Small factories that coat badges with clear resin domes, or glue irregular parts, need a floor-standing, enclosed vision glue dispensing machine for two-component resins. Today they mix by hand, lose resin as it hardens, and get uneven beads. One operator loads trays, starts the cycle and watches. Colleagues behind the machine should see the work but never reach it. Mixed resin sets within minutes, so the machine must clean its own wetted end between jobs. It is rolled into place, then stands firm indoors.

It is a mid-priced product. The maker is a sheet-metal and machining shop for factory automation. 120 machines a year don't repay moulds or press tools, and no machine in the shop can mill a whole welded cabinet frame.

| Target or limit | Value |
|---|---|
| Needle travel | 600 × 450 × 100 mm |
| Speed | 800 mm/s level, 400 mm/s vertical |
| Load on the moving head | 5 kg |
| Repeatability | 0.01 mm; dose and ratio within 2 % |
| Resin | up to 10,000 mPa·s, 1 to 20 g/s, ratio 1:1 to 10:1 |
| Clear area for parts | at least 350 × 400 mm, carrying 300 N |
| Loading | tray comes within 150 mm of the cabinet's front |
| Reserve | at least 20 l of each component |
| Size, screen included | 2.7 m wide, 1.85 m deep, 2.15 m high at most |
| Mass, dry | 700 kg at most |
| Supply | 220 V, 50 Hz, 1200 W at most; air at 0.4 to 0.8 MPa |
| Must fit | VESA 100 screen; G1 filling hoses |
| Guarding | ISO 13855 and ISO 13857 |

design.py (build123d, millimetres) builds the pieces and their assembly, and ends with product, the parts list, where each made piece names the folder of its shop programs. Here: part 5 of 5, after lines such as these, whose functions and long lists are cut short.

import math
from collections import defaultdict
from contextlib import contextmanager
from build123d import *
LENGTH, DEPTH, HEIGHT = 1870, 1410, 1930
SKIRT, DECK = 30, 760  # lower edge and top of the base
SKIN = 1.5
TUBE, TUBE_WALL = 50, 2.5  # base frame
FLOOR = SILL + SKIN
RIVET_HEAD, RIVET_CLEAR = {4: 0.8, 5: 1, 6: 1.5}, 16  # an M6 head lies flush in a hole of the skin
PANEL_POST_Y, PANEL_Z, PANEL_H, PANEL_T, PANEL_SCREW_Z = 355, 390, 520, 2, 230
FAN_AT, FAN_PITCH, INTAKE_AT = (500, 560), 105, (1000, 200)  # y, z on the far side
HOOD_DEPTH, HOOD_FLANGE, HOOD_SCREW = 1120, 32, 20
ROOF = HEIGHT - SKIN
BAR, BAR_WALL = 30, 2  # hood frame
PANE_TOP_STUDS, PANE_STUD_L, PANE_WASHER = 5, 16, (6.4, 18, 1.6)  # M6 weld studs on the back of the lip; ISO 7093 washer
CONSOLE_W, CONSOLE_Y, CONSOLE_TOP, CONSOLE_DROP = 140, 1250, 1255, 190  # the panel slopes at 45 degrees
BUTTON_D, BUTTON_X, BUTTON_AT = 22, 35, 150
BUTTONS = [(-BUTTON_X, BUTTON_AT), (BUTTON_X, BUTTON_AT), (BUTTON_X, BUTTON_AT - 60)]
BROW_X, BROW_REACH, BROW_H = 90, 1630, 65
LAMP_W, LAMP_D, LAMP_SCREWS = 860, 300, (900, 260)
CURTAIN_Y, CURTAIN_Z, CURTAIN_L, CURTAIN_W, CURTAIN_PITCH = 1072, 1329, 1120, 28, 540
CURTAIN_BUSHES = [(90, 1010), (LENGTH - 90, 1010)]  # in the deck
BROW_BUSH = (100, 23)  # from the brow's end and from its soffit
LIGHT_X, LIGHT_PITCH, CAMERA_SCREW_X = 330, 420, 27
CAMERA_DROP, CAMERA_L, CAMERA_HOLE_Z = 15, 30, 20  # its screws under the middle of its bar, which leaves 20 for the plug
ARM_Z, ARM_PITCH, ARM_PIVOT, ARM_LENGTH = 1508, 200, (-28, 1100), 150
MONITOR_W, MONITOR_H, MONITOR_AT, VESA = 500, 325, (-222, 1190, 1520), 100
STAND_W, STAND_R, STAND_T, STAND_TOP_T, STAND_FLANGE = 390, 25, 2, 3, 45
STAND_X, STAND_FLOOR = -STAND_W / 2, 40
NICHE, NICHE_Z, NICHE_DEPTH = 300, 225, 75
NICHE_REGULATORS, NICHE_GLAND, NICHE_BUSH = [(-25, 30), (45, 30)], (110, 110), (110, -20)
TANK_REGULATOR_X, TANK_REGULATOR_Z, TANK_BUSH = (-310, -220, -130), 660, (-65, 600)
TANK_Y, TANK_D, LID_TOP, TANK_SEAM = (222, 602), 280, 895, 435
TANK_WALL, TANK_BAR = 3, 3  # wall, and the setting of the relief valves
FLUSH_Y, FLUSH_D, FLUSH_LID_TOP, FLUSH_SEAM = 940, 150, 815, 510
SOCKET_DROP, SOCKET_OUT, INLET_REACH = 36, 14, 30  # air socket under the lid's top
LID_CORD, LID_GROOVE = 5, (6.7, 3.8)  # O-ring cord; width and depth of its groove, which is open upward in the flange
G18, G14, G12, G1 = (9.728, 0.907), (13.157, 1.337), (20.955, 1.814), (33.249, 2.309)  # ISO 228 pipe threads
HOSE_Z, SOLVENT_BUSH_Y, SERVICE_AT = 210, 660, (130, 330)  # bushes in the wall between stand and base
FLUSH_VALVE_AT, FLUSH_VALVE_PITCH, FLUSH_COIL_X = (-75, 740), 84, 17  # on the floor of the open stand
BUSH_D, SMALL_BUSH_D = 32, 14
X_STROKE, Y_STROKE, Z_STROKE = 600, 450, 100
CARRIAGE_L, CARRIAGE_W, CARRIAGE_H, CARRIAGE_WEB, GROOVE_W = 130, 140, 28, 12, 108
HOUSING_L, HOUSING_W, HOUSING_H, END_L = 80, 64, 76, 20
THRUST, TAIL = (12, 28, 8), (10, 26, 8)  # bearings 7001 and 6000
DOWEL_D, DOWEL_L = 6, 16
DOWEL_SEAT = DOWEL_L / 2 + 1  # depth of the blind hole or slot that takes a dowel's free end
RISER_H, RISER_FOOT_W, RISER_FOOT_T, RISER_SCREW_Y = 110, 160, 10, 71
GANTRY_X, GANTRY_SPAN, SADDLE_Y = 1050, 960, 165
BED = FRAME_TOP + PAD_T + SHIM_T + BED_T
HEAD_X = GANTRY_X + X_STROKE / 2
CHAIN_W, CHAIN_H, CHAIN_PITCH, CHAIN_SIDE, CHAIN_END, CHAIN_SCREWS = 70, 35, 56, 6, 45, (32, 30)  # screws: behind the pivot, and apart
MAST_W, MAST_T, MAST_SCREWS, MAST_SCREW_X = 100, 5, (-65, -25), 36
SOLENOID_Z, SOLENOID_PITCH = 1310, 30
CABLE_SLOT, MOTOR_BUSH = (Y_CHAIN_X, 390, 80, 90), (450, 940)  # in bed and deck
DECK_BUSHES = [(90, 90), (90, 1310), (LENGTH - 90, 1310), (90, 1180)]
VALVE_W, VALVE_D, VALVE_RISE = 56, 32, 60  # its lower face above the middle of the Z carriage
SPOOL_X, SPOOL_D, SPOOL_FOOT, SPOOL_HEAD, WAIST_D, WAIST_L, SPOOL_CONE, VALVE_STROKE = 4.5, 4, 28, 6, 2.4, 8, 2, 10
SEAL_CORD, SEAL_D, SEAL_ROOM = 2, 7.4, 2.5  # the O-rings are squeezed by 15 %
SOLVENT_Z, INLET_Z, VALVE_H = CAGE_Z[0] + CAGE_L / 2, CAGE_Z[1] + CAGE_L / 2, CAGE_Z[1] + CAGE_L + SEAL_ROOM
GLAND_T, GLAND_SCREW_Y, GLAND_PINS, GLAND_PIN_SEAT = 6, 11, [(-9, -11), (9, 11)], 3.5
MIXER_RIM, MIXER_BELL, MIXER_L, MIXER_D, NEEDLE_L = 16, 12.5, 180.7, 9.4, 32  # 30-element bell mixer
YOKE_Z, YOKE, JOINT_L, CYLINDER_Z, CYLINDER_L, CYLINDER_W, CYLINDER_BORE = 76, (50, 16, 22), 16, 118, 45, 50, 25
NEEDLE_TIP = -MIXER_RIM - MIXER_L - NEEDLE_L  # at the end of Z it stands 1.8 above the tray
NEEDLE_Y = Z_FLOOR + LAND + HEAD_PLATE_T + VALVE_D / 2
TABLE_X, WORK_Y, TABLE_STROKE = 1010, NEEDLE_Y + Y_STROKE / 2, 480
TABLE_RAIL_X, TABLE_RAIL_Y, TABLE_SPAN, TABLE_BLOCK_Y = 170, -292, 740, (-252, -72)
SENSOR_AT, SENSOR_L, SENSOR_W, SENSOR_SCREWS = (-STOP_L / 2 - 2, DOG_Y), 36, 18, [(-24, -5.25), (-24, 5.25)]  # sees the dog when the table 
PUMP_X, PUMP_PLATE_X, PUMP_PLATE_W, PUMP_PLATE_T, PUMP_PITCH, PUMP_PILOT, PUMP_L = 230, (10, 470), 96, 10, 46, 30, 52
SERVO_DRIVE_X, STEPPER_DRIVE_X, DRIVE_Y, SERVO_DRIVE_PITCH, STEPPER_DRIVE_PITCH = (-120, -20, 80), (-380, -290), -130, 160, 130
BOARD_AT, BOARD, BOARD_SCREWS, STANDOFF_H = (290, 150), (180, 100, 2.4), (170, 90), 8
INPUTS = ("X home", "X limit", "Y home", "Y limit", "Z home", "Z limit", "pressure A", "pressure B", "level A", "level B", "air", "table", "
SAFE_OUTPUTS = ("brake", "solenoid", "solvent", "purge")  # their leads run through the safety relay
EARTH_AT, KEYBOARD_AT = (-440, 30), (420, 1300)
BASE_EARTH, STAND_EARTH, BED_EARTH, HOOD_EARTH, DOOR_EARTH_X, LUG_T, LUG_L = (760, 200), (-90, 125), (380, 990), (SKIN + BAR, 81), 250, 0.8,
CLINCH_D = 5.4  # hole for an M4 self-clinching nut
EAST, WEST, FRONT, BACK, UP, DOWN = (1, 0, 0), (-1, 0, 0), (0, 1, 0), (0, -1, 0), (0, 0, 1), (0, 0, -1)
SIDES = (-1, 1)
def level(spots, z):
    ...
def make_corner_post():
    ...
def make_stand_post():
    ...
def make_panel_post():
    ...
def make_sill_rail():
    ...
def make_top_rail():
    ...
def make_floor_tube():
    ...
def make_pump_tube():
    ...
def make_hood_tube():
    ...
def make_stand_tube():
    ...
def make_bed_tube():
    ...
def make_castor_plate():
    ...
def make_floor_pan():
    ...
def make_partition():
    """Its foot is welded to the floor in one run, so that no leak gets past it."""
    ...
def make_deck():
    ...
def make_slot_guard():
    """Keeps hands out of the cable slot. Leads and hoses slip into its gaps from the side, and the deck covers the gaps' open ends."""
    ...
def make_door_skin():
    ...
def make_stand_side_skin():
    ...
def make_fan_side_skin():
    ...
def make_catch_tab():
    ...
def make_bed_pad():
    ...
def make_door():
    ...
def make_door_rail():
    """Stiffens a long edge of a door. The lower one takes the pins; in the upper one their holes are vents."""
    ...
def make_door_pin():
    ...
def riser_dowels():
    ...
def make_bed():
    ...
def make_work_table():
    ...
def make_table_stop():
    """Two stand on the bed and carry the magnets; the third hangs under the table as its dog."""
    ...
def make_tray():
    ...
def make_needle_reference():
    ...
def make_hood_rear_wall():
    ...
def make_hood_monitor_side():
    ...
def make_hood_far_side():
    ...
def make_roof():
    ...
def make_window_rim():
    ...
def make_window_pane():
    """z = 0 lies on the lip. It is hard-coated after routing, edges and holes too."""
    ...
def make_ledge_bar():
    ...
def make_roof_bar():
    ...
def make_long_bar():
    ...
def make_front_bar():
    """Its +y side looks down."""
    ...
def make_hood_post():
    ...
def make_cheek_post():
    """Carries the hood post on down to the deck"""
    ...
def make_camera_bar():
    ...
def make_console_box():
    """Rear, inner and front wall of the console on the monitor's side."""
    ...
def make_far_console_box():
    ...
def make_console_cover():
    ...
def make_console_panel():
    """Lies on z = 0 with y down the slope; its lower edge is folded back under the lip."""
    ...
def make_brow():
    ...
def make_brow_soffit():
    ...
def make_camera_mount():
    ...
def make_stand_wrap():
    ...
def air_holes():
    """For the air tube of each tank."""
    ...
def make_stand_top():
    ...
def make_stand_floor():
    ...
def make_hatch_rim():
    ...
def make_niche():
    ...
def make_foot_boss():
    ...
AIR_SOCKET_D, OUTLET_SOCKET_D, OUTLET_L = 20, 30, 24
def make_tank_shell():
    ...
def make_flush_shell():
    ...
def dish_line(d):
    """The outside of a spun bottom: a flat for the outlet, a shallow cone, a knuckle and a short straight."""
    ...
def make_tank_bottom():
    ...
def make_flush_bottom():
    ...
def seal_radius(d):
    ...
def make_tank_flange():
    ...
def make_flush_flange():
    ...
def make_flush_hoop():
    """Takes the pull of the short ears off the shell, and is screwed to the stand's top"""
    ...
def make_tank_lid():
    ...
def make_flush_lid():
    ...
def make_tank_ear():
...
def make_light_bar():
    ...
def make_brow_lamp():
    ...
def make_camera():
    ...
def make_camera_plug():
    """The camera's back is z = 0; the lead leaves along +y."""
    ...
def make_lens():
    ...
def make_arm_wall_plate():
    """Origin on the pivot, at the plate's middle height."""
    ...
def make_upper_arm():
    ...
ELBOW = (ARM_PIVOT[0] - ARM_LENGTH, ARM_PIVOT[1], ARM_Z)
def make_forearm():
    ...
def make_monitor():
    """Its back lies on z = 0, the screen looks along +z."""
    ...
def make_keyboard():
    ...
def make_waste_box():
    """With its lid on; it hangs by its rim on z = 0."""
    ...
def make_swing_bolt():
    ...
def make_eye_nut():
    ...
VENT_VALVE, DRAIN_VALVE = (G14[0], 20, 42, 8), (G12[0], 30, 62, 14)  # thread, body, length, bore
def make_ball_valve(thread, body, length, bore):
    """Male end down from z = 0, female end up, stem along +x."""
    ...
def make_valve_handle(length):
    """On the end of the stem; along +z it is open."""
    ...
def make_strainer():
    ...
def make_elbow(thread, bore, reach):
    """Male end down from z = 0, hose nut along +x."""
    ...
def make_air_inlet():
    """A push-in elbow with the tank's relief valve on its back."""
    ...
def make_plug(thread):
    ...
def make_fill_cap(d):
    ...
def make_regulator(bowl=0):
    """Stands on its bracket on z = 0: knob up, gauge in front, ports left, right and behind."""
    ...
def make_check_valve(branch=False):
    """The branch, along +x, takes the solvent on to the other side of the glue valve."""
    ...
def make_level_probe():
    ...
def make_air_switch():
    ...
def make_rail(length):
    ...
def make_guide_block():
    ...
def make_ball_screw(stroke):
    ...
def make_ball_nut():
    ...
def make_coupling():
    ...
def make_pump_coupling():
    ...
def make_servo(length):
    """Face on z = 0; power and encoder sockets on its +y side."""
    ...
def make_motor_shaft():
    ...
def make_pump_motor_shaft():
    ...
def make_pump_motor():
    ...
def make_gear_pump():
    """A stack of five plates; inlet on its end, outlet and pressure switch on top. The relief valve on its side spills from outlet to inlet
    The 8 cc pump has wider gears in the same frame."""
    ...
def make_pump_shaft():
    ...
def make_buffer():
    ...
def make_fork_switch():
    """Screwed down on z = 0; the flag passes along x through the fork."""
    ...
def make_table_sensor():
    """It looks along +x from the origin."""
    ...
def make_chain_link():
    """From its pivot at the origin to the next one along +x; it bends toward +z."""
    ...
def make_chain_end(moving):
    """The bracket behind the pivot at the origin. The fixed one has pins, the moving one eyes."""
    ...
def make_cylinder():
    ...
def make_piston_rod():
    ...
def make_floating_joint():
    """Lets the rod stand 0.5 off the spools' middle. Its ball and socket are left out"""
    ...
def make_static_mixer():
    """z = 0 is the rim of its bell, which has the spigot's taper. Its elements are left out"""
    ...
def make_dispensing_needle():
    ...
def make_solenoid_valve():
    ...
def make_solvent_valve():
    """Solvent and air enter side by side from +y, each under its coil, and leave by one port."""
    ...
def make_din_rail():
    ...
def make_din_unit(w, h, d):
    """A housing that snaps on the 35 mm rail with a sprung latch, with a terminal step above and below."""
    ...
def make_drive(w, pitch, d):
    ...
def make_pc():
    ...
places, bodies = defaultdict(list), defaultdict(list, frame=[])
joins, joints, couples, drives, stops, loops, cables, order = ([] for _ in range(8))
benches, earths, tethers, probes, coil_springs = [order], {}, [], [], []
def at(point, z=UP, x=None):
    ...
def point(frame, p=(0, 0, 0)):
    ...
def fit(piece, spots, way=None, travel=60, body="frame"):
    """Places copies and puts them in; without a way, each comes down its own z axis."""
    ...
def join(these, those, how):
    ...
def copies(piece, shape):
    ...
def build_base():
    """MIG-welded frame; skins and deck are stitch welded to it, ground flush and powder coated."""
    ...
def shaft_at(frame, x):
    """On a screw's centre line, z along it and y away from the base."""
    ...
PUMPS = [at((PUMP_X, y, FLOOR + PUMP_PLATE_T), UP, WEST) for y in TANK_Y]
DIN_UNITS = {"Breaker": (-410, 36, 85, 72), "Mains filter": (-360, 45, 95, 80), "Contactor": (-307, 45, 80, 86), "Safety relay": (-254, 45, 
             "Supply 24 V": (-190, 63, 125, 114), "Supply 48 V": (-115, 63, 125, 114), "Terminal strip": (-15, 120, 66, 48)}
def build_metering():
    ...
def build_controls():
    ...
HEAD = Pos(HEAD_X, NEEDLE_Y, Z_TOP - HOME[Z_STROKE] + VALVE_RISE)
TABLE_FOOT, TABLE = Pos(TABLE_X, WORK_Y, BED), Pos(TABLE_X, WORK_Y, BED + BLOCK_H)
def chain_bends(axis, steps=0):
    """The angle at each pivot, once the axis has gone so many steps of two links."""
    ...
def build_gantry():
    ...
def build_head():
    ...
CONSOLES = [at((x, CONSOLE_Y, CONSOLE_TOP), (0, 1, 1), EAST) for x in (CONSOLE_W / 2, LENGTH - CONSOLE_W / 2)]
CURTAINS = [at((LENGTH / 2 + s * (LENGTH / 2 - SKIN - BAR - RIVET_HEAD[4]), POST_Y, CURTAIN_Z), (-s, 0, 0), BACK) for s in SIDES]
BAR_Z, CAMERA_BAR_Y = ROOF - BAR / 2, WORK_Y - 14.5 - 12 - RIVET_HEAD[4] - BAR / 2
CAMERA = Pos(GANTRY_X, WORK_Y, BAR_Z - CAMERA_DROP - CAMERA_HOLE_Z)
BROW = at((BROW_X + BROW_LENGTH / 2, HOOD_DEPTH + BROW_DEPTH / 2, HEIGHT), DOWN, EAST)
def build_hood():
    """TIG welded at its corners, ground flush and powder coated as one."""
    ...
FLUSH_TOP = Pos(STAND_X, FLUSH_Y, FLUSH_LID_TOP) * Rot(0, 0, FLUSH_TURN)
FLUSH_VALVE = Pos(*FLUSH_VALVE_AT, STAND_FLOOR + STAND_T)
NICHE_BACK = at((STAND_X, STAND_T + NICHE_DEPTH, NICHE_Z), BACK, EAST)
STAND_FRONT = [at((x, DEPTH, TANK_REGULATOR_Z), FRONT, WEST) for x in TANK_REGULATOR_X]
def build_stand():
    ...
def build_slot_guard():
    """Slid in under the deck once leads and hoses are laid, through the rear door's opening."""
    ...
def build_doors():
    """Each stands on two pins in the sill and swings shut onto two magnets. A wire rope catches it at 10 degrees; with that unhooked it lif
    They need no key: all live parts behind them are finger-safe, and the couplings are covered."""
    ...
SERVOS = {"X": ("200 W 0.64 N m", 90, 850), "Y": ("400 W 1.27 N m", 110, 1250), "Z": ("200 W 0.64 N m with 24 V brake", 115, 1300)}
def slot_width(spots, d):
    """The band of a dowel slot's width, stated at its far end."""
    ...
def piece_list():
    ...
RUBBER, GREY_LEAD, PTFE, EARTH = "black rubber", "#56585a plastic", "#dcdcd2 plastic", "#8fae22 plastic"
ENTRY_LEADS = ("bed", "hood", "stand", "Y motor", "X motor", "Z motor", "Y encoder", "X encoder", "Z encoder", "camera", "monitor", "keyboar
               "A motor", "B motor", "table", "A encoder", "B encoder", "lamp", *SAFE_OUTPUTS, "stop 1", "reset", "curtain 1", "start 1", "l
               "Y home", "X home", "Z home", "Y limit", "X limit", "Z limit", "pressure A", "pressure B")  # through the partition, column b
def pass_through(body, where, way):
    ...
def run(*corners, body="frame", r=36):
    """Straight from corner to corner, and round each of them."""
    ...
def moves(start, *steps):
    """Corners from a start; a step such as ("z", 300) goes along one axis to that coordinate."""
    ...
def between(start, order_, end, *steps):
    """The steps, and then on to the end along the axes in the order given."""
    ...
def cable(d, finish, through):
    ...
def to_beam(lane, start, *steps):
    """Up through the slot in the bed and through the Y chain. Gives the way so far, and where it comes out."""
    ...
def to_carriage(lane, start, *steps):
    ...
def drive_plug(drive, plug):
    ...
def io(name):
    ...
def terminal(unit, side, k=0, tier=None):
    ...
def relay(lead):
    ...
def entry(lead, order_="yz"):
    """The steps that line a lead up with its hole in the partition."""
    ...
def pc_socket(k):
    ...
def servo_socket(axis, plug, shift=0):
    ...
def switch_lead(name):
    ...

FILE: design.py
def hanging_coil(turns, y0, y1):
    """Loops of the given radii that hang from the niche's top, wound clockwise as seen from the rear."""
    x, top, count = STAND_X - 8, NICHE_Z + NICHE / 2 - 8, 8 * len(turns)
    stations = []
    for k in range(2, count - 1):
        r, angle = turns[k // 8], math.radians(45 * k)
        where = (x + r * math.sin(angle), y0 + (y1 - y0) * k / count, top - r + r * math.cos(angle))
        stations.append(pass_through("frame", where, (math.cos(angle), 0, -math.sin(angle))))
    return stations

def lay_fluids():
    """Glue and solvent in PTFE, air in black rubber. From the X chain and the solenoid they run free to the head, in bows that give Z its travel."""
    outlet = STAND_X + 50
    for tag, y, pump, s in zip("AB", TANK_Y, PUMPS, SIDES):
        cable(16, PTFE, run((outlet, y, HOSE_Z), (10, y, HOSE_Z)) + [pass_through("frame", point(shaft_at(pump, 0), (0, 0, PUMP_L + 22)), EAST)])
        way, out = to_carriage("glue " + tag, point(shaft_at(pump, 0), (-22, 54, 26)), ("z", 350))
        way += run(out, (out[0] - 30, *out[1:]), body="carriage") + [pass_through("head", (1170, 335 + 10 * s, out[2] - 10 + 6 * s), (0.7, 0.7, -0.1))]
        if s > 0:
            way += [pass_through("head", (HEAD_X - 40, NEEDLE_Y + 55, MAST_TOP - 10), (1, 0.2, -0.3))]
        cable(9.5, PTFE, way + [pass_through("head", point(HEAD, (s * (VALVE_W / 2 + 16), 0, INLET_Z + 32)), DOWN)])

    drain = FLUSH_SEAM - dish_line(FLUSH_D)[-1][1] - OUTLET_L - DRAIN_VALVE[2] - 25
    solvent_port, purge_port = (point(FLUSH_VALVE, (s * FLUSH_COIL_X, 42, 15)) for s in SIDES)
    cable(8, PTFE, run(*between((outlet, FLUSH_Y, drain), "zy", solvent_port, ("x", solvent_port[0]), ("y", solvent_port[1] + 45))))
    way, out = to_carriage("solvent", point(FLUSH_VALVE, (0, -42, 15)), ("y", SOLVENT_BUSH_Y), ("z", HOSE_Z), ("x", 120), ("z", 330))
    tee, branch, far = (point(HEAD, (x, y, SOLVENT_Z)) for x, y in ((-VALVE_W / 2 - 40, 0), (-VALVE_W / 2 - 25, 14), (VALVE_W / 2 + 30, 0)))
    way += run(out, (1200, out[1], out[2]), (1200, 260, out[2] - 15), body="carriage") + run((1150, tee[1], 1280), (1150, tee[1], 1145), (1185, tee[1], tee[2] - Z_STROKE / 2), body="carriage")
    cable(6, PTFE, way + [pass_through("head", tee, EAST)])
    cable(6, PTFE, run(*between(branch, "yx", far, ("y", far[1] + 42), ("x", far[0] + 24)), body="head", r=20))

    (filter_x, high), (second_x, _) = NICHE_REGULATORS
    bush_x, bush_y = NICHE_BUSH
    inlet = point(NICHE_BACK, (filter_x - 29, high, 22))
    plug = (STAND_X + 30, 16, NICHE_Z - NICHE / 2 + 7)
    join(fit("Air plug", [Pos(*plug)], BACK), ["Niche-1"], "rests")
    cable(8, RUBBER, [pass_through("frame", plug, WEST)] + hanging_coil((120, 105, 95), -2, 4)[4:-1] + run((inlet[0] - 55, 25, inlet[2] - 30), (inlet[0] - 45, inlet[1], inlet[2]), inlet))
    cable(8, RUBBER, run(*[point(NICHE_BACK, (x, high, 22)) for x in (filter_x + 29, second_x - 29)]))
    to_valve, to_tanks = point(NICHE_BACK, (bush_x - 2, bush_y + 6, 0)), point(NICHE_BACK, (bush_x + 2, bush_y - 6, 0))
    way, out = to_carriage("air", point(NICHE_BACK, (second_x + 29, high, 22)), ("x", to_valve[0]), ("z", to_valve[2]), ("y", SERVICE_AT[0] - 7), ("z", SERVICE_AT[1] - 6), ("x", 80), ("y", 300))
    solenoid = at((HEAD_X, MAST_Y - MAST_T, SOLENOID_Z), BACK, EAST)
    cable(6, RUBBER, way + run(*between(out, "yxz", point(solenoid, (0, -27, 9)), ("x", 1225), ("z", SOLENOID_Z - 48)), body="carriage"))
    for s, z in zip(SIDES, (36, 8)):
        port = point(HEAD, (-CYLINDER_W / 2 - 12, 0, CYLINDER_Z + z))
        corners = moves(point(solenoid, (7 * s, 0, 30)), ("y", 202 - 3 * s), ("x", 1205 - 3 * s))
        cable(4, RUBBER, run(*corners, (corners[-1][0], 270, port[2] - Z_STROKE / 2), body="carriage", r=16) + [pass_through("head", port, EAST)])

    x, z = TANK_BUSH
    cable(6, RUBBER, run(*between(point(NICHE_BACK, (second_x, high - 29, 22)), "zx", point(STAND_FRONT[-1], (-29, 0, 22)),
                                  ("z", to_tanks[2]), ("x", to_tanks[0]), ("y", 130), ("x", -25), ("z", z + 6), ("y", DEPTH - 80), ("x", x + 6), ("y", DEPTH + 22))))
    for left, right in zip(STAND_FRONT, STAND_FRONT[1:]):
        cable(6, RUBBER, run(point(right, (29, 0, 22)), point(left, (-29, 0, 22))))
    spare = point(STAND_FRONT[0], (29, 0, 22))
    cable(6, RUBBER, run(*between(spare, "zxy", purge_port, ("x", spare[0] - 25), ("z", z - 30), ("y", spare[1] + 30), ("x", x), ("z", z), ("y", DEPTH - 100), ("x", -34), ("y", purge_port[1] + 60)), r=20))
    (ax, ay), (bx, by), (cx, cy) = air_holes()
    inlet_z = LID_TOP - SOCKET_DROP - INLET_REACH
    feeds = [moves(point(frame, (0, -29, 22)), ("z", z + dz), ("x", x + dx), ("y", DEPTH - 60)) for frame, dx, dz in zip(STAND_FRONT, (6, -6, -6), (-6, -6, 6))]
    cable(6, RUBBER, run(*feeds[0][:-1], *between(feeds[0][-1], "yxz", (ax, ay, inlet_z), ("x", -18))))
    corner = (-368, DEPTH - 60, 400)
    slack = [(*corner[:2], 55), (-338, 1134, 55), (-338, 957, 55), (-325, 800, 175), (-305, 715, 360), (-250, 760, 540), (bx, by, 680), (bx, by, inlet_z)]
    cable(6, RUBBER, run(*feeds[1], (*corner[:2], z - 6), corner) + run(corner, *slack, r=160)[1:])
    elbow = point(FLUSH_TOP, (-INLET_REACH, FLUSH_D / 2 + SOCKET_OUT + INLET_REACH / 2, -SOCKET_DROP))
    cable(6, RUBBER, run(*feeds[2], (cx, cy + 80, z + 6), (cx, cy, z + 6), (cx, cy, elbow[2]), elbow, r=20))


def lay_drives():
    for plug, d, finish, shift in (("motor", 7, RUBBER, 5), ("encoder", 6, RUBBER, -5)):
        for tag, pump in zip("AB", PUMPS):
            end = point(shaft_at(pump, -HOUSING_L), (shift, 40, -146))
            cable(d, finish, run(*between(drive_plug(tag, plug), "yz", end, *entry(f"{tag} {plug}"), ("x", end[0] + shift), ("z", 260))))
        end = servo_socket("Y", plug)
        cable(d, finish, run(*between(drive_plug("Y", plug), "xz", end, *entry("Y " + plug), ("x", MOTOR_BUSH[0] + shift), ("y", MOTOR_BUSH[1] - shift - 1), ("z", 1010), ("y", end[1]))))
        way, out = to_beam("X " + plug, drive_plug("X", plug), *entry("X " + plug))
        end = servo_socket("X", plug)
        cable(d, finish, way + run(*between(out, "xy", end, ("y", 140), ("z", end[2]), ("y", end[1] + 45)), body="beam"))
        way, out = to_carriage("Z " + plug, drive_plug("Z", plug), *entry("Z " + plug))
        end = servo_socket("Z", plug)
        arch = [(1215, 290, out[2]), (1300, 405, MAST_TOP)] if plug == "motor" else [(1215, 185, 1465), (end[0], end[1] + 55, 1440)]
        cable(d, finish, way + run(out, (1215, *out[1:]), *arch, (end[0], end[1] + 55, end[2]), end, body="carriage", r=70))
    way, out = to_carriage("brake", relay("brake"), *entry("brake", "zy"))
    end = servo_socket("Z", "motor", -7)
    cable(4, RUBBER, way + run(out, (1225, *out[1:]), (1225, 290, out[2]), (1310, 385, MAST_TOP), (end[0], end[1] + 40, end[2]), end, body="carriage", r=60))
    start, end = pc_socket(5), drive_plug("Z", "bus")
    cable(5, GREY_LEAD, run(*between(start, "zxy", end, ("y", 900), ("z", FLOOR + 12), ("y", 140), ("x", end[0] + 70))))
    for plug, links in (("bus", ("ZX", "XY", "YB", "BA")), ("STO", ("YX", "XZ", "BA"))):
        for first, second in links:
            a, b = drive_plug(first, plug), drive_plug(second, plug)
            aside = math.copysign(4, b[0] - a[0])
            cable(5, GREY_LEAD, run(*between((a[0] + aside, *a[1:]), "xy", (b[0] - aside, *b[1:]), ("y", min(a[1], b[1]) - 22))))
    for lead, drive, z in (("servo STO", "Y", 372), ("stepper STO", "B", 360)):
        end = drive_plug(drive, "STO")
        cable(5, GREY_LEAD, run(*between(relay(lead), "zxy", end, ("z", z), ("y", end[1] - 40))))


def from_deck(start, lead, k):
    """Down a bush in the deck, to the rear under the deck in lane k, and to the IO board or the safety relay."""
    end = io(lead) if lead in INPUTS else relay(lead)
    if lead in ENTRY_LEADS:
        return between(start, "xzy" if lead in INPUTS else "xyz", end, ("z", 690 - 7 * k), *entry(lead))
    return between(start, "xzy" if lead in INPUTS else "xz", end, ("z", 690 - 7 * k), ("y", 250 - 6 * k if lead in INPUTS else end[1]))


def to_stand(start, end, bush_y, dy, dz, k, *steps):
    """Along the base's side wall in lane k, through a hose's bush, and up or down to its end."""
    return run(*between(start, "yxz", end, *steps, ("x", 62 + 6 * k), ("y", bush_y + dy), ("z", HOSE_Z + dz), ("x", -25)), r=20)


def lay_signals():
    for k, (kind, tag) in enumerate(zip(("home", "limit"), "AB")):
        end = switch_lead("Y " + kind)
        cable(4, GREY_LEAD, run(*between(io("Y " + kind), "yx", end, *entry("Y " + kind), ("x", MOTOR_BUSH[0] + 16 * k - 8), ("y", MOTOR_BUSH[1] + 12 * k - 6),
                                         ("z", end[2]), ("x", end[0] - 16 - 5 * k)), r=16))
        way, out = to_beam("X " + kind, io("X " + kind), *entry("X " + kind))
        end = switch_lead("X " + kind)
        cable(4, GREY_LEAD, way + run(*between(out, "xz", end, ("y", end[1] - 5 * k)), body="beam", r=16)[:-1] + [pass_through("beam", end, UP)])
        way, out = to_carriage("Z " + kind, io("Z " + kind), *entry("Z " + kind))
        end = switch_lead("Z " + kind)
        cable(4, GREY_LEAD, way + run(*between(out, "yzx", end, ("x", 1232), ("z", SOLENOID_Z - 70 + 6 * k), ("y", 215), ("x", end[0] + 18 + 5 * k)), body="carriage", r=16))
        cable(4, GREY_LEAD, run(*between(io("pressure " + tag), "xyz", point(shaft_at(PUMPS[k], 0), (22, 79, 26)), *entry("pressure " + tag))))
        cable(4, GREY_LEAD, to_stand(io("level " + tag), probes[k], TANK_Y[k], 11, 0, k, *entry("level " + tag)))
    for k, name in enumerate(SAFE_OUTPUTS):
        cable(4, RUBBER, run(*between(io(name), "xyz", relay(name + " feed"), ("y", 200 - 6 * k), ("z", 645 + 6 * k))))
    way, out = to_carriage("solenoid", relay("solenoid"), *entry("solenoid", "zy"))
    cable(4, RUBBER, way + run(*between(out, "xy", (HEAD_X + 45, MAST_Y - MAST_T - 22, SOLENOID_Z), ("x", 1245), ("z", SOLENOID_Z + 30), ("y", 205), ("x", HEAD_X + 10), ("z", SOLENOID_Z)), body="carriage", r=14))
    for k, (name, s) in enumerate(zip(("solvent", "purge"), SIDES), 2):
        cable(4, RUBBER, to_stand(relay(name), point(FLUSH_VALVE, (s * FLUSH_COIL_X, -8, 67)), SOLVENT_BUSH_Y, 8, 5 * s, k, *entry(name, "zy")))
    cable(4, GREY_LEAD, to_stand(io("air"), point(FLUSH_VALVE, (FLUSH_COIL_X, 19, 62)), SOLVENT_BUSH_Y, 0, 10, 4, *entry("air")))
    end = point(TABLE_FOOT, (SENSOR_AT[0] - SENSOR_L, SENSOR_AT[1], SENSOR_W / 2))
    cable(4, GREY_LEAD, run(*between(io("table"), "yx", end, *entry("table"), ("x", MOTOR_BUSH[0]), ("y", MOTOR_BUSH[1] - 11), ("z", end[2]), ("x", 675), ("y", 285), ("x", end[0] - 40)), r=14))
    cable(4, RUBBER, run(*between((LENGTH - 14, FAN_AT[0] - 60, FAN_AT[1] - 40), "xzy", io("fan"), ("y", 230))))
    cable(8, GREY_LEAD, run(*between(pc_socket(6), "xzy", io("link"), ("y", 900), ("z", FLOOR + 12), ("y", 160))))
    cable(4, GREY_LEAD, run(*between(relay("safety"), "xzy", io("safety"), ("z", 625), ("y", 225))))

    service, left, right, front = DECK_BUSHES
    for console, bush, names in zip(CONSOLES, (left, right), (("reset", "stop 1", "start 1"), ("stop 2", "start 2", "key"))):
        for k, (name, spot) in enumerate(zip(names, BUTTONS)):
            below = from_deck((bush[0] + 7 * k - 7, bush[1], 850), name, k)
            back = point(console, (*spot, -42))
            cable(5, GREY_LEAD, run(back, point(console, (*spot, -62)), (back[0], bush[1], 950), *below))
    for curtain, (x, y), name in zip(CURTAINS, CURTAIN_BUSHES, ("curtain 1", "curtain 2")):
        socket = (point(curtain, (0, 0, 15))[0], CURTAIN_Y - CURTAIN_W / 2, DECK + 35)
        cable(5, GREY_LEAD, run(*moves(socket, ("y", y)), *from_deck((x, y, socket[2]), name, 3), r=20))

    under_roof = ROOF - 45
    for k, (name, x) in enumerate((("light 1", GANTRY_X - LIGHT_X), ("light 2", GANTRY_X + LIGHT_X))):
        cable(4, RUBBER, run(*between(io(name), "xy", (x, CAMERA_BAR_Y + BAR / 2 + RIVET_HEAD[4] + 34, 0), *entry(name), ("x", service[0] + 7), ("y", service[1] + 8 * k - 4), ("z", under_roof),
                                      ("y", WORK_Y + 40 + 6 * k), ("x", x - 40), ("z", BAR_Z + 4))))
    cable(4, RUBBER, run(*between(io("lamp"), "zy", point(BROW, (0, LAMP_D / 2, BROW_H - 8)), *entry("lamp"), ("x", service[0] - 7), ("y", service[1]), ("z", HEIGHT - BROW_H + BROW_BUSH[1]),
                                  ("y", HOOD_DEPTH - 120), ("x", BROW_X + BROW_BUSH[0]), ("y", HOOD_DEPTH + 50))))
    on_floor = [("y", 900), ("z", FLOOR + 12)]
    cable(6, GREY_LEAD, run(*between(pc_socket(4), "zxy", point(CAMERA, (0, 26, CAMERA_L + 8)), *on_floor, *entry("camera"), ("x", service[0] + 70), ("z", 520), ("y", service[1]), ("x", service[0]),
                                     ("z", under_roof), ("y", WORK_Y + 66), ("x", GANTRY_X - 60))))
    # The monitor's leads are tied under its arm, and pass under both pivots, so that they keep their length as it swings
    (x, y, z), (pivot_x, pivot_y), under_arm = MONITOR_AT, ARM_PIVOT, ARM_Z - 96
    for s, corners in zip(SIDES, (moves(pc_socket(2), *on_floor, *entry("monitor")), moves(terminal("Terminal strip", -1, 5), *entry("monitor supply", "zy")))):
        up, lane = moves(corners[-1], ("x", front[0] + 6 * s), ("y", front[1] + 4), ("z", z - 250)), pivot_y - 3 * s
        rise = [pass_through("frame", (5, lane + 40, under_arm - 62), (-0.8, -0.5, 0.3)), pass_through("frame", (pivot_x, lane, under_arm - 28), UP)]
        arm = run((pivot_x - 28, lane, under_arm), (ELBOW[0], lane, under_arm), body="monitor arm")
        cable(6, RUBBER, run(*corners[:-1], *up) + rise + arm + [pass_through("monitor", (x - 20 - 12 * s, y, z - 95), FRONT)])
    cable(4, RUBBER, run(*between(pc_socket(1), "yx", (KEYBOARD_AT[0] - 200, KEYBOARD_AT[1] - 50, 0), *on_floor, *entry("keyboard"), ("x", front[0]), ("y", front[1] - 7), ("z", DECK + 22),
                                  ("x", CONSOLE_W + 30), ("z", DECK + 7)), r=14))


def jumper(d, finish, start, end, z):
    """From one terminal of the panel to another, along a level above or below them."""
    cable(d, finish, run(*between(start, "xyz", end, ("z", z))))


def lay_earths():
    """Each lead runs from the terminal strip to a ring terminal. Those of the doors have a slack loop. The tanks are bonded to the stand's stud."""
    service, (bush_x, bush_y), (wall_y, wall_z) = DECK_BUSHES[0], MOTOR_BUSH, SERVICE_AT
    under = ("z", 480)
    ways = {"plate": [("z", PANEL_Z + EARTH_AT[1]), ("y", 280)], "base": [under, ("y", 60), ("x", BASE_EARTH[0] + 90)],
            "bed": [*entry("bed", "zy"), ("x", bush_x), ("y", bush_y + 10), ("z", BED + 30), ("x", BED_EARTH[0] + 45)],
            "hood": [*entry("hood", "zy"), ("x", service[0]), ("z", 600), ("y", HOOD_EARTH[1]), ("z", CONSOLE_TOP - 120), ("x", HOOD_EARTH[0] + 3.2)],
            "stand": [*entry("stand", "zy"), ("x", 60), ("y", wall_y - 5), ("z", wall_z + 8), ("x", -30)],
            "rear door": [under, ("y", 54), ("x", 1620), ("z", FLOOR + 30)], "front door": [under, ("y", 48), ("x", 1350), ("z", FLOOR + 30), ("y", 1320), ("x", 590)]}
    for k, (name, steps) in enumerate(ways.items()):
        corners = between(terminal("Terminal strip", -1, k - 3 if k else -7), "zyx", point(earths[name], (32, 0, 0)), *steps)
        cable(4, EARTH, run(*corners, point(earths[name]), r=16))
    stud = point(earths["stand"])
    for k, name in enumerate(("tank A", "tank B", "solvent tank")):
        corners = between(stud, "yzx", point(earths[name], (32, 0, 0)), ("x", stud[0] + 20 + 5 * k), ("z", 130))
        cable(4, EARTH, run(*corners, point(earths[name]), r=16))


def lay_supply():
    gland = point(NICHE_BACK, (*NICHE_GLAND, 26))
    plug = (STAND_X - 60, 50, NICHE_Z - NICHE / 2 + 12)
    tail = [pass_through("frame", (STAND_X - 8, -26, NICHE_Z + NICHE / 2 - 12), EAST), pass_through("frame", (STAND_X + 75, -10, NICHE_Z - 10), (-0.2, 0.2, -1)), pass_through("frame", plug, WEST)]
    (_, y), (_, z) = entry("mains")
    inside = run(*between(gland, "xyz", terminal("Breaker", 1), ("y", y), ("x", 300), ("z", z), ("x", 590), ("z", 635)))
    cable(10, RUBBER, [[body, where, [-v for v in way]] for body, where, way in inside[::-1]] + hanging_coil((155, 140), -8, -24)[1:] + tail)
    join(fit("Mains plug", [Pos(*plug)], BACK), ["Niche-1"], "rests")
    jumper(7, RUBBER, terminal("Breaker", -1), terminal("Mains filter", -1), 460)
    jumper(7, RUBBER, terminal("Mains filter", 1), terminal("Terminal strip", 1, -5), 640)
    jumper(7, RUBBER, terminal("Terminal strip", -1, -6), terminal("Contactor", -1, -1), 430)
    jumper(6, RUBBER, terminal("Terminal strip", -1, -4), terminal("Supply 24 V", -1), 440)
    jumper(6, RUBBER, terminal("Contactor", -1, 1), terminal("Supply 48 V", -1), 450)
    jumper(4, GREY_LEAD, terminal("Supply 24 V", -1, -3), relay("supply"), 460)
    jumper(4, GREY_LEAD, relay("contactor"), terminal("Contactor", -1, 2), 470)
    cable(6, RUBBER, run(*between(terminal("Supply 24 V", 1), "xzy", io("supply"), ("z", 632), ("y", 232))))
    cable(7, RUBBER, run(*between(terminal("Terminal strip", -1, 6), "xzy", pc_socket(0), ("z", 400), ("x", 1190), ("z", FLOOR + 24), ("y", 850))))
    lay_earths()
    for k, drive in enumerate("YXZAB"):
        source = terminal("Contactor", 1, k - 1) if k < 3 else terminal("Supply 48 V", 1, 2 * k - 7)
        end = drive_plug(drive, "supply")
        cable(7 if k < 3 else 5, RUBBER, run(*between(source, "zxy", end, ("z", 612 + 3 * k + 14 * (k > 2)), ("y", 94 - 8 * k), ("x", end[0] + 45))))


def show():
    def pose(x, y, seconds, **more):
        move = {"X": 2 * CHAIN_PITCH * x, "Y": 2 * CHAIN_PITCH * y, **more}
        for axis, steps in (("X", x), ("Y", y)):
            move |= {f"{axis} link {k + 1}": new - old for k, (new, old) in list(enumerate(zip(chain_bends(axis, steps), chain_bends(axis))))[1:-1]}
        return {"move": move, "seconds": seconds, "steady": True}

    approach = [(-1, 1), (-2, 2), (-3, 3), (-4, 3)]
    bead = [(-3, 3), (-2, 3), (-2, 2), (-2, 1), (-3, 1), (-4, 1), (-4, 2), (-4, 3)]
    return ([{"move": {"outlet A": 90, "outlet B": 90, "vent B": 90}, "seconds": 0.4}] + [pose(x, y, 0.2) for x, y in approach] + [{"move": {"Z": -Z_STROKE}, "seconds": 0.4}, {"move": {"valve": -VALVE_STROKE}, "seconds": 0.1}]
            + [pose(x, y, 0.28, **{"pump A": 120 * k, "pump B": 60 * k}) for k, (x, y) in enumerate(bead, 1)]
            + [{"move": {"valve": 0}, "seconds": 0.1}, {"move": {"Z": 0}, "seconds": 0.4}] + [pose(x, y, 0.2) for x, y in approach[-2::-1] + [(0, 0)]]
            + [{"move": {"table": TABLE_STROKE}, "seconds": 1}])


if __name__ == "__main__":
    for build in (build_base, build_metering, build_controls, build_gantry, build_head, build_hood, build_stand, build_slot_guard, build_doors, lay_fluids, lay_drives, lay_signals, lay_supply):
        build()
    assembly = Compound(children=[
        *copies("Stand post", make_stand_post()),  # Stand post
        *copies("Sill rail", make_sill_rail()),  # Sill rail
        *copies("Corner post", make_corner_post()),  # Corner post
        *copies("Pump tube", make_pump_tube()),  # Pump tube
        *copies("Floor tube", make_floor_tube()),  # Floor tube
        *copies("Castor plate", make_castor_plate()),  # Castor plate
        *copies("Panel post", make_panel_post()),  # Panel post
        *copies("Floor pan", make_floor_pan()),  # Floor pan
        *copies("Partition", make_partition()),  # Partition
        *copies("Top rail", make_top_rail()),  # Top rail
        *copies("Stand tube", make_stand_tube()),  # Stand tube
        *copies("Hood tube", make_hood_tube()),  # Hood tube
        *copies("Bed tube", make_bed_tube()),  # Bed tube
        *copies("Bed pad", make_bed_pad()),  # Bed pad
        *copies("Catch tab", make_catch_tab()),  # Catch tab
        *copies("Stand side skin", make_stand_side_skin()),  # Stand side skin
        *copies("Fan side skin", make_fan_side_skin()),  # Fan side skin
        *copies("Door skin", make_door_skin()),  # Door skin
        *copies("Deck", make_deck()),  # Deck
        *copies("Rivet nut M6", make_rivet_nut(6, TUBE_WALL)),  # Rivet nut M6
        *copies("Clinch nut M4", make_clinch_nut(4, CLINCH_D, 7.9, 2)),  # Clinch nut M4
        *copies("Earth stud", make_stud()),  # Earth stud
        *copies("Ring terminal", make_ring_terminal()),  # Ring terminal
        *copies("Earth nut", make_nut(5, 8, 4.7)),  # Earth nut
        *copies("Tether eye", make_ring_terminal()),  # Tether eye
        *copies("Lock nut M5", make_lock_nut(5, 8, 4.7, 6.2)),  # Lock nut M5
        *copies("Cable entry", make_cable_entry()),  # Cable entry
        *copies("Castor", make_castor()),  # Castor
        *copies("Cable bush", make_bush(BUSH_D, STAND_T + 0.1)),  # Cable bush
        *copies("Short cable bush", make_bush(SMALL_BUSH_D, SKIN + 0.1)),  # Short cable bush
        *copies("Fan", make_fan()),  # Fan
        *copies("Lock nut M4", make_lock_nut(4, 7, 3.2, 5)),  # Lock nut M4
        *copies("Door magnet", make_door_magnet()),  # Door magnet
        *copies("Pump plate", make_pump_plate()),  # Pump plate
        *copies("Pump housing", make_pump_housing()),  # Pump housing
        *copies("Gear pump", make_gear_pump()),  # Gear pump
        *copies("Gear pump shaft", make_pump_shaft()),  # Gear pump shaft
        *copies("Large gear pump", make_gear_pump()),  # Large gear pump
        *copies("Large gear pump shaft", make_pump_shaft()),  # Large gear pump shaft
        *copies("Pump coupling", make_pump_coupling()),  # Pump coupling
        *copies("Pump motor", make_pump_motor()),  # Pump motor
        *copies("Pump motor shaft", make_pump_motor_shaft()),  # Pump motor shaft
        *copies("Coupling guard", make_coupling_guard()),  # Coupling guard
        *copies("Solvent valve", make_solvent_valve()),  # Solvent valve
        *copies("Air switch", make_air_switch()),  # Air switch
        *copies("PC", make_pc()),  # PC
        *copies("Electrical plate", make_electrical_plate()),  # Electrical plate
        *copies("Standoff", make_ring(3, 4.2, STANDOFF_H + PANEL_T)),  # Standoff
        *copies("IO board", make_io_board()),  # IO board
        *copies("DIN rail", make_din_rail()),  # DIN rail
        *copies("Breaker", make_din_unit(*DIN_UNITS["Breaker"][1:])),  # Breaker
        *copies("Mains filter", make_din_unit(*DIN_UNITS["Mains filter"][1:])),  # Mains filter
        *copies("Contactor", make_din_unit(*DIN_UNITS["Contactor"][1:])),  # Contactor
        *copies("Safety relay", make_din_unit(*DIN_UNITS["Safety relay"][1:])),  # Safety relay
        *copies("Supply 24 V", make_din_unit(*DIN_UNITS["Supply 24 V"][1:])),  # Supply 24 V
        *copies("Supply 48 V", make_din_unit(*DIN_UNITS["Supply 48 V"][1:])),  # Supply 48 V
        *copies("Terminal strip", make_din_unit(*DIN_UNITS["Terminal strip"][1:])),  # Terminal strip
        *copies("Servo drive", make_drive(42, SERVO_DRIVE_PITCH, 150)),  # Servo drive
        *copies("Stepper drive", make_drive(34, STEPPER_DRIVE_PITCH, 80)),  # Stepper drive
        *copies("Shim", make_shim()),  # Shim
        *copies("Bed", make_bed()),  # Bed
        *copies("Table rail", make_rail(TABLE_SPAN)),  # Table rail
        *copies("Table stop", make_table_stop()),  # Table stop
        *copies("Table magnet", make_door_magnet()),  # Table magnet
        *copies("Table sensor", make_table_sensor()),  # Table sensor
        *copies("Work table", make_work_table()),  # Work table
        *copies("Tray pin", make_tray_pin()),  # Tray pin
        *copies("Dowel", make_dowel(DOWEL_D, DOWEL_L)),  # Dowel
        *copies("Tray", make_tray()),  # Tray
        *copies("Waste box", make_waste_box()),  # Waste box
        *copies("Needle reference", make_needle_reference()),  # Needle reference
        *copies("Drive riser", make_drive_riser()),  # Drive riser
        *copies("Idle riser", make_idle_riser()),  # Idle riser
        *copies("Y rail", make_rail(span(Y_STROKE))),  # Y rail
        *copies("Guide block", make_guide_block()),  # Guide block
        *copies("Motor housing", make_motor_housing()),  # Motor housing
        *copies("Thrust bearing outer ring", make_ring(17.6, *THRUST[1:])),  # Thrust bearing outer ring
        *copies("Thrust bearing inner ring", make_ring(THRUST[0], 17.1, THRUST[2])),  # Thrust bearing inner ring
        *copies("Bearing cap", make_bearing_cap()),  # Bearing cap
        *copies("Buffer", make_buffer()),  # Buffer
        *copies("Y ball screw", make_ball_screw(Y_STROKE)),  # Y ball screw
        *copies("Y ball nut", make_ball_nut()),  # Y ball nut
        *copies("Nut housing", make_nut_housing()),  # Nut housing
        *copies("Bearing spacer", make_bearing_spacer()),  # Bearing spacer
        *copies("Bearing locknut", make_bearing_locknut()),  # Bearing locknut
        *copies("End block", make_end_block()),  # End block
        *copies("Tail bearing outer ring", make_ring(15.6, *TAIL[1:])),  # Tail bearing outer ring
        *copies("Tail bearing inner ring", make_ring(TAIL[0], 15.1, TAIL[2])),  # Tail bearing inner ring
        *copies("Circlip", make_circlip()),  # Circlip
        *copies("Coupling", make_coupling()),  # Coupling
        *copies("Y servo", make_servo(SERVOS["Y"][1])),  # Y servo
        *copies("Y servo shaft", make_motor_shaft()),  # Y servo shaft
        *copies("Y carriage", make_y_carriage()),  # Y carriage
        *copies("Carriage", make_carriage()),  # Carriage
        *copies("Fork switch", make_fork_switch()),  # Fork switch
        *copies("Flag", make_flag()),  # Flag
        *copies("Y cover", make_y_cover()),  # Y cover
        *copies("Idle cover", make_idle_cover()),  # Idle cover
        *copies("Beam bracket", make_beam_bracket()),  # Beam bracket
        *copies("Chain arm", make_chain_arm()),  # Chain arm
        *copies("Beam", make_beam()),  # Beam
        *copies("X rail", make_rail(span(X_STROKE))),  # X rail
        *copies("X ball screw", make_ball_screw(X_STROKE)),  # X ball screw
        *copies("X ball nut", make_ball_nut()),  # X ball nut
        *copies("X servo", make_servo(SERVOS["X"][1])),  # X servo
        *copies("X servo shaft", make_motor_shaft()),  # X servo shaft
        *copies("X cover", make_x_cover()),  # X cover
        *copies("Z base", make_z_base()),  # Z base
        *copies("Chain mast", make_chain_mast()),  # Chain mast
        *copies("Solenoid valve", make_solenoid_valve()),  # Solenoid valve
        *copies("Z rail", make_rail(span(Z_STROKE))),  # Z rail
        *copies("Z ball screw", make_ball_screw(Z_STROKE)),  # Z ball screw
        *copies("Z ball nut", make_ball_nut()),  # Z ball nut
        *copies("Z servo", make_servo(SERVOS["Z"][1])),  # Z servo
        *copies("Z servo shaft", make_motor_shaft()),  # Z servo shaft
        *copies("Z cover", make_z_cover()),  # Z cover
        *copies("Chain trough", make_chain_trough()),  # Chain trough

        *copies("Chain fixed end", make_chain_end(False)),  # Chain fixed end
        *copies("Chain link", make_chain_link()),  # Chain link
        *copies("Chain moving end", make_chain_end(True)),  # Chain moving end
        *copies("Head plate", make_head_plate()),  # Head plate
        *copies("Valve body", make_valve_body()),  # Valve body
        *copies("Seal cage", make_seal_cage()),  # Seal cage
        *copies("Spool seal", make_o_ring(SPOOL_D, SEAL_CORD)),  # Spool seal
        *copies("Small dowel", make_dowel(3, 8)),  # Small dowel
        *copies("Valve gland", make_valve_gland()),  # Valve gland
        *copies("Glue elbow", make_elbow(G14[0], 7, 32)),  # Glue elbow
        *copies("Check valve", make_check_valve()),  # Check valve
        *copies("Check valve tee", make_check_valve(branch=True)),  # Check valve tee
        *copies("Valve spring", make_valve_spring()),  # Valve spring
        *copies("Cylinder", make_cylinder()),  # Cylinder
        *copies("Piston rod", make_piston_rod()),  # Piston rod
        *copies("Floating joint", make_floating_joint()),  # Floating joint
        *copies("Valve yoke", make_valve_yoke()),  # Valve yoke
        *copies("Valve spool", make_valve_spool()),  # Valve spool
        *copies("Spool nut", make_nut(3, 5.5, 2.4)),  # Spool nut
        *copies("Static mixer", make_static_mixer()),  # Static mixer
        *copies("Mixer nut", make_mixer_nut()),  # Mixer nut
        *copies("Mixer jacket", make_mixer_jacket()),  # Mixer jacket
        *copies("Dispensing needle", make_dispensing_needle()),  # Dispensing needle
        *copies("Hood rear wall", make_hood_rear_wall()),  # Hood rear wall
        *copies("Window rim", make_window_rim()),  # Window rim
        *copies("Pane stud", make_weld_stud(6, PANE_STUD_L)),  # Pane stud
        *copies("Window pane", make_window_pane()),  # Window pane
        *copies("Pane washer", make_ring(*PANE_WASHER)),  # Pane washer
        *copies("Lock nut M6", make_lock_nut(6, 10, 5.2, 7)),  # Lock nut M6
        *copies("Hood monitor side", make_hood_monitor_side()),  # Hood monitor side
        *copies("Hood far side", make_hood_far_side()),  # Hood far side
        *copies("Ledge bar", make_ledge_bar()),  # Ledge bar
        *copies("Long bar", make_long_bar()),  # Long bar
        *copies("Front bar", make_front_bar()),  # Front bar
        *copies("Cheek post", make_cheek_post()),  # Cheek post
        *copies("Hood post", make_hood_post()),  # Hood post
        *copies("Roof bar", make_roof_bar()),  # Roof bar
        *copies("Camera bar", make_camera_bar()),  # Camera bar
        *copies("Roof", make_roof()),  # Roof
        *copies("Console box", make_console_box()),  # Console box
        *copies("Far console box", make_far_console_box()),  # Far console box
        *copies("Console panel", make_console_panel()),  # Console panel
        *copies("Brow", make_brow()),  # Brow
        *copies("Brow soffit", make_brow_soffit()),  # Brow soffit
        *copies("Clinch nut M6", make_clinch_nut(6, 8.7, 11, 4)),  # Clinch nut M6
        *copies("Weld stud", make_weld_stud()),  # Weld stud
        *copies("Rivet nut M5", make_rivet_nut(5, BAR_WALL)),  # Rivet nut M5
        *copies("Rivet nut M4", make_rivet_nut(4, BAR_WALL)),  # Rivet nut M4
        *copies("Small cable bush", make_bush(SMALL_BUSH_D, STAND_TOP_T + 0.1)),  # Small cable bush
        *copies("Key switch", make_push_button(22, 14)),  # Key switch
        *copies("Start button", make_push_button(22, 11)),  # Start button
        *copies("Function button", make_push_button(22, 11)),  # Function button
        *copies("Button nut", make_ring(BUTTON_D, 29, 6)),  # Button nut
        *copies("Stop button", make_push_button(40, 38)),  # Stop button
        *copies("Camera mount", make_camera_mount()),  # Camera mount
        *copies("Camera", make_camera()),  # Camera
        *copies("Lens", make_lens()),  # Lens
        *copies("Camera plug", make_camera_plug()),  # Camera plug
        *copies("Light bar", make_light_bar()),  # Light bar
        *copies("Brow lamp", make_brow_lamp()),  # Brow lamp
        *copies("Console cover", make_console_cover()),  # Console cover
        *copies("Light curtain", make_light_curtain()),  # Light curtain
        *copies("Arm wall plate", make_arm_wall_plate()),  # Arm wall plate
        *copies("Upper arm", make_upper_arm()),  # Upper arm
        *copies("Forearm", make_forearm()),  # Forearm
        *copies("Monitor", make_monitor()),  # Monitor
        *copies("Keyboard", make_keyboard()),  # Keyboard
        *copies("Stand wrap", make_stand_wrap()),  # Stand wrap
        *copies("Hatch rim", make_hatch_rim()),  # Hatch rim
        *copies("Niche", make_niche()),  # Niche
        *copies("Stand floor", make_stand_floor()),  # Stand floor
        *copies("Foot boss", make_foot_boss()),  # Foot boss
        *copies("Stand top", make_stand_top()),  # Stand top
        *copies("Stand foot", make_stand_foot()),  # Stand foot
        *copies("Cord gland", make_cord_gland()),  # Cord gland
        *copies("Gland nut", make_nut(20, 26, 5)),  # Gland nut
        *copies("Filter regulator", make_regulator(bowl=70)),  # Filter regulator
        *copies("Regulator", make_regulator()),  # Regulator
        *copies("Tank shell", make_tank_shell()),  # Tank shell
        *copies("Tank bottom", make_tank_bottom()),  # Tank bottom
        *copies("Outlet socket", make_outlet_socket()),  # Outlet socket
        *copies("Tank stud", make_weld_stud()),  # Tank stud
        *copies("Level probe", make_level_probe()),  # Level probe
        *copies("Tank flange", make_tank_flange()),  # Tank flange
        *copies("Air socket", make_air_socket()),  # Air socket
        *copies("Tank ear", make_tank_ear()),  # Tank ear
        *copies("Swing bolt", make_swing_bolt()),  # Swing bolt
        *copies("Lock nut M10", make_lock_nut(10, 16, 8.4, 11.4)),  # Lock nut M10
        *copies("Air inlet", make_air_inlet()),  # Air inlet
        *copies("Tank lid", make_tank_lid()),  # Tank lid
        *copies("Fill neck", make_fill_neck()),  # Fill neck
        *copies("Tank lid seal", make_o_ring(2 * seal_radius(TANK_D) - LID_CORD, LID_CORD)),  # Tank lid seal
        *copies("Plastic fill cap", make_fill_cap(48)),  # Plastic fill cap
        *copies("Plug G12", make_plug(G12[0])),  # Plug G12
        *copies("Plug G14", make_plug(G14[0])),  # Plug G14
        *copies("Vent valve", make_ball_valve(*VENT_VALVE)),  # Vent valve
        *copies("Black handle", make_valve_handle(68)),  # Black handle
        *copies("Eye nut", make_eye_nut()),  # Eye nut
        *copies("Outlet valve", make_ball_valve(*DRAIN_VALVE)),  # Outlet valve
        *copies("Brown handle", make_valve_handle(80)),  # Brown handle
        *copies("Strainer", make_strainer()),  # Strainer
        *copies("Tank elbow", make_elbow(G12[0], 12, 50)),  # Tank elbow
        *copies("Steel fill cap", make_fill_cap(40)),  # Steel fill cap
        *copies("Red handle", make_valve_handle(68)),  # Red handle
        *copies("Flush shell", make_flush_shell()),  # Flush shell
        *copies("Flush hoop", make_flush_hoop()),  # Flush hoop
        *copies("Flush bottom", make_flush_bottom()),  # Flush bottom
        *copies("Flush flange", make_flush_flange()),  # Flush flange
        *copies("Flush ear", make_flush_ear()),  # Flush ear
        *copies("Flush lid", make_flush_lid()),  # Flush lid
        *copies("Flush lid seal", make_o_ring(2 * seal_radius(FLUSH_D) - LID_CORD, LID_CORD)),  # Flush lid seal
        *copies("Green handle", make_valve_handle(80)),  # Green handle
        *copies("Slot guard", make_slot_guard()),  # Slot guard
        *copies("Door", make_door()),  # Door
        *copies("Door rail", make_door_rail()),  # Door rail
        *copies("Door pin", make_door_pin()),  # Door pin
        *copies("Door pull", make_pull()),  # Door pull
        *copies("Air plug", make_air_plug()),  # Air plug
        *copies("Mains plug", make_mains_plug()),  # Mains plug
        *copies("Button screw M4x6", make_button_screw(4, 6)),  # Button screw M4x6
        *copies("Button screw M4x8", make_button_screw(4, 8)),  # Button screw M4x8
        *copies("Button screw M4x10", make_button_screw(4, 10)),  # Button screw M4x10
        *copies("Button screw M4x12", make_button_screw(4, 12)),  # Button screw M4x12
        *copies("Button screw M4x35", make_button_screw(4, 35)),  # Button screw M4x35
        *copies("Button screw M5x8", make_button_screw(5, 8)),  # Button screw M5x8
        *copies("Button screw M5x12", make_button_screw(5, 12)),  # Button screw M5x12
        *copies("Button screw M6x16", make_button_screw(6, 16)),  # Button screw M6x16
        *copies("Countersunk screw M4x16", make_sunk_screw(4, 16)),  # Countersunk screw M4x16
        *copies("Countersunk screw M8x25", make_sunk_screw(8, 25)),  # Countersunk screw M8x25
        *copies("Screw M3x8", make_cap_screw(3, 8)),  # Screw M3x8
        *copies("Screw M3x25", make_cap_screw(3, 25)),  # Screw M3x25
        *copies("Screw M4x12", make_cap_screw(4, 12)),  # Screw M4x12
        *copies("Screw M4x16", make_cap_screw(4, 16)),  # Screw M4x16
        *copies("Screw M4x20", make_cap_screw(4, 20)),  # Screw M4x20
        *copies("Screw M4x25", make_cap_screw(4, 25)),  # Screw M4x25
        *copies("Screw M5x12", make_cap_screw(5, 12)),  # Screw M5x12
        *copies("Screw M5x16", make_cap_screw(5, 16)),  # Screw M5x16
        *copies("Screw M5x20", make_cap_screw(5, 20)),  # Screw M5x20
        *copies("Screw M5x25", make_cap_screw(5, 25)),  # Screw M5x25
        *copies("Screw M5x30", make_cap_screw(5, 30)),  # Screw M5x30
        *copies("Screw M5x40", make_cap_screw(5, 40)),  # Screw M5x40
        *copies("Screw M5x50", make_cap_screw(5, 50)),  # Screw M5x50
        *copies("Screw M5x60", make_cap_screw(5, 60)),  # Screw M5x60
        *copies("Screw M6x12", make_cap_screw(6, 12)),  # Screw M6x12
        *copies("Screw M6x20", make_cap_screw(6, 20)),  # Screw M6x20
        *copies("Screw M6x25", make_cap_screw(6, 25)),  # Screw M6x25
        *copies("Screw M10x35", make_cap_screw(10, 35)),  # Screw M10x35
    ])

    product = {
        "name": "Enclosed vision glue dispensing machine",
        "yearly": 120,
        "pieces": piece_list(),
        "bodies": dict(bodies),
        # The dowels are m6 in reamed H7 holes, and are drawn at their nominal size
        # Those that go into the carriages are pressed into their load first, with retaining compound, until half their length stands out.
        # The screws of the moving axes, the piston rod and the magnets get medium threadlocker, and the pipe threads sealant.
        "joins": joins,
        # The ranges of X, Y and Z are the strokes of 600, 450 and 100, and 20 more (Z: 8) at each end up to the buffers.
        "joints": joints,
        "couples": couples,
        "drives": drives,
        "tools": [{"on": "Head plate-1", "at": point(HEAD, (0, 0, NEEDLE_TIP)), "payload_kg": 5}],
        "stops": stops,
        "loops": loops,
        "springs": coil_springs,
        # Rails: 220 V 10 A from the cord, through breaker and filter to the terminal strip (earth to the plate's stud); from there to PC, monitor,
        #   24 V supply and contactor. The contactor feeds the three servo drives and the 48 V 5 A supply. 24 V 10 A feeds IO board and safety relay.
        # X, Y and Z servo (1.6, 2.8 and 1.6 A rated; 4.8, 8.4 and 4.8 A peak): one 10 A drive each, by a 4 x 0.75 mm2 motor cable and a screened encoder cable.
        # Pump motors (4.2 A peak): one 48 V 6 A drive each, by a 4 x 0.75 mm2 motor cable and an encoder cable. The drives hang on the PC's EtherCAT line.
        # IO board, on the motion card by a 34-way cable. Inputs, 3 x 0.14 mm2 (JST PH): home and limit switch of each axis, two pressure switches, two level probes,
        #   air switch, table sensor, two start buttons, key switch, the safety relay's signal. Outputs, 2 x 0.25 mm2 (JST XH): Z brake (0.3 A, holds when dead),
        #   glue solenoid (0.1 A), solvent and purge air valves (0.25 A each), two light bars (0.5 A each), brow lamp (1 A), fan (0.17 A).
        # Light curtain and both stop buttons: two channels each into the safety relay. On either, its contacts break the leads of brake, glue solenoid, solvent and
        #   purge air at once, its signal has the drives brake the axes, and 60 ms later it opens both STO channels of all five drives.
        # After the curtain the drives keep their supply, bus and positions, and a start button goes on. A stop button also drops the contactor, whose mirror
        #   contact the relay watches; the blue function button resets that. Camera: GigE with PoE from the PC.
        # Earth, 2.5 mm2 from the terminal strip: plate, base, bed, hood, stand, both doors and, by the stand, all three tanks. The fourth core of each servo's cable earths that motor and its axis.
        # Glue: braided PTFE, 7 mm bore. At 26 bar the 14G needle passes 1 g/s of 10,000 cP, or 20 g/s of 500 cP; wider needles pass more.
        # Air: 0.4 to 0.8 MPa through the filter to the glue solenoid and the purge air valve, and through one regulator to each tank.
        # A flush is 3 s of solvent, 90 ml, and then air; the controller asks for the waste box to be emptied after twelve.
        # The leads end in keyed plugs and are tied in bundles; plugs and ties are left out
        "cables": cables,
        "order": order,
        "show": show(),
        "tolerances": {"Drive riser": slot_width(level(riser_dowels(), RISER_FOOT_T / 2 - RISER_H), DOWEL_D),
                       "Carriage": slot_width(level(land_dowels(), CARRIAGE_H - DOWEL_SEAT / 2), DOWEL_D),
                       "Y carriage": slot_width(level(land_dowels(carriage_shift(Y_STROKE)), CARRIAGE_H - DOWEL_SEAT / 2), DOWEL_D),
                       "Motor housing": slot_width(level(housing_dowels(), DOWEL_SEAT / 2), DOWEL_D),
                       "Valve gland": slot_width(level(GLAND_PINS, GLAND_PIN_SEAT / 2), 3)},
        "carries": [{"on": ["Tray-1"], "newtons": 300}],
        "spec": {"grams": 580000, "size": [None, BROW_REACH, HEIGHT], "volts": 220, "watts": 1200,
                 "mates": [["Monitor-1", "VESA 100"], ["Fill neck-1", "G1"]],
                 "loads": [{"in": "Tank shell-1", "bar": TANK_BAR}, {"in": "Flush shell-1", "bar": TANK_BAR}],
                 "flows": [{"of": "resin", "bar": 26, "in": point(HEAD, (s * (VALVE_W / 2 - 13), 0, INLET_Z)), "out": point(HEAD, (0, 0, 25 - MIXER_RIM - MIXER_L)),
                            "open": {"valve": -VALVE_STROKE}, "shut": {"valve": 0}, "bore": 1.5} for s in SIDES]},
    }
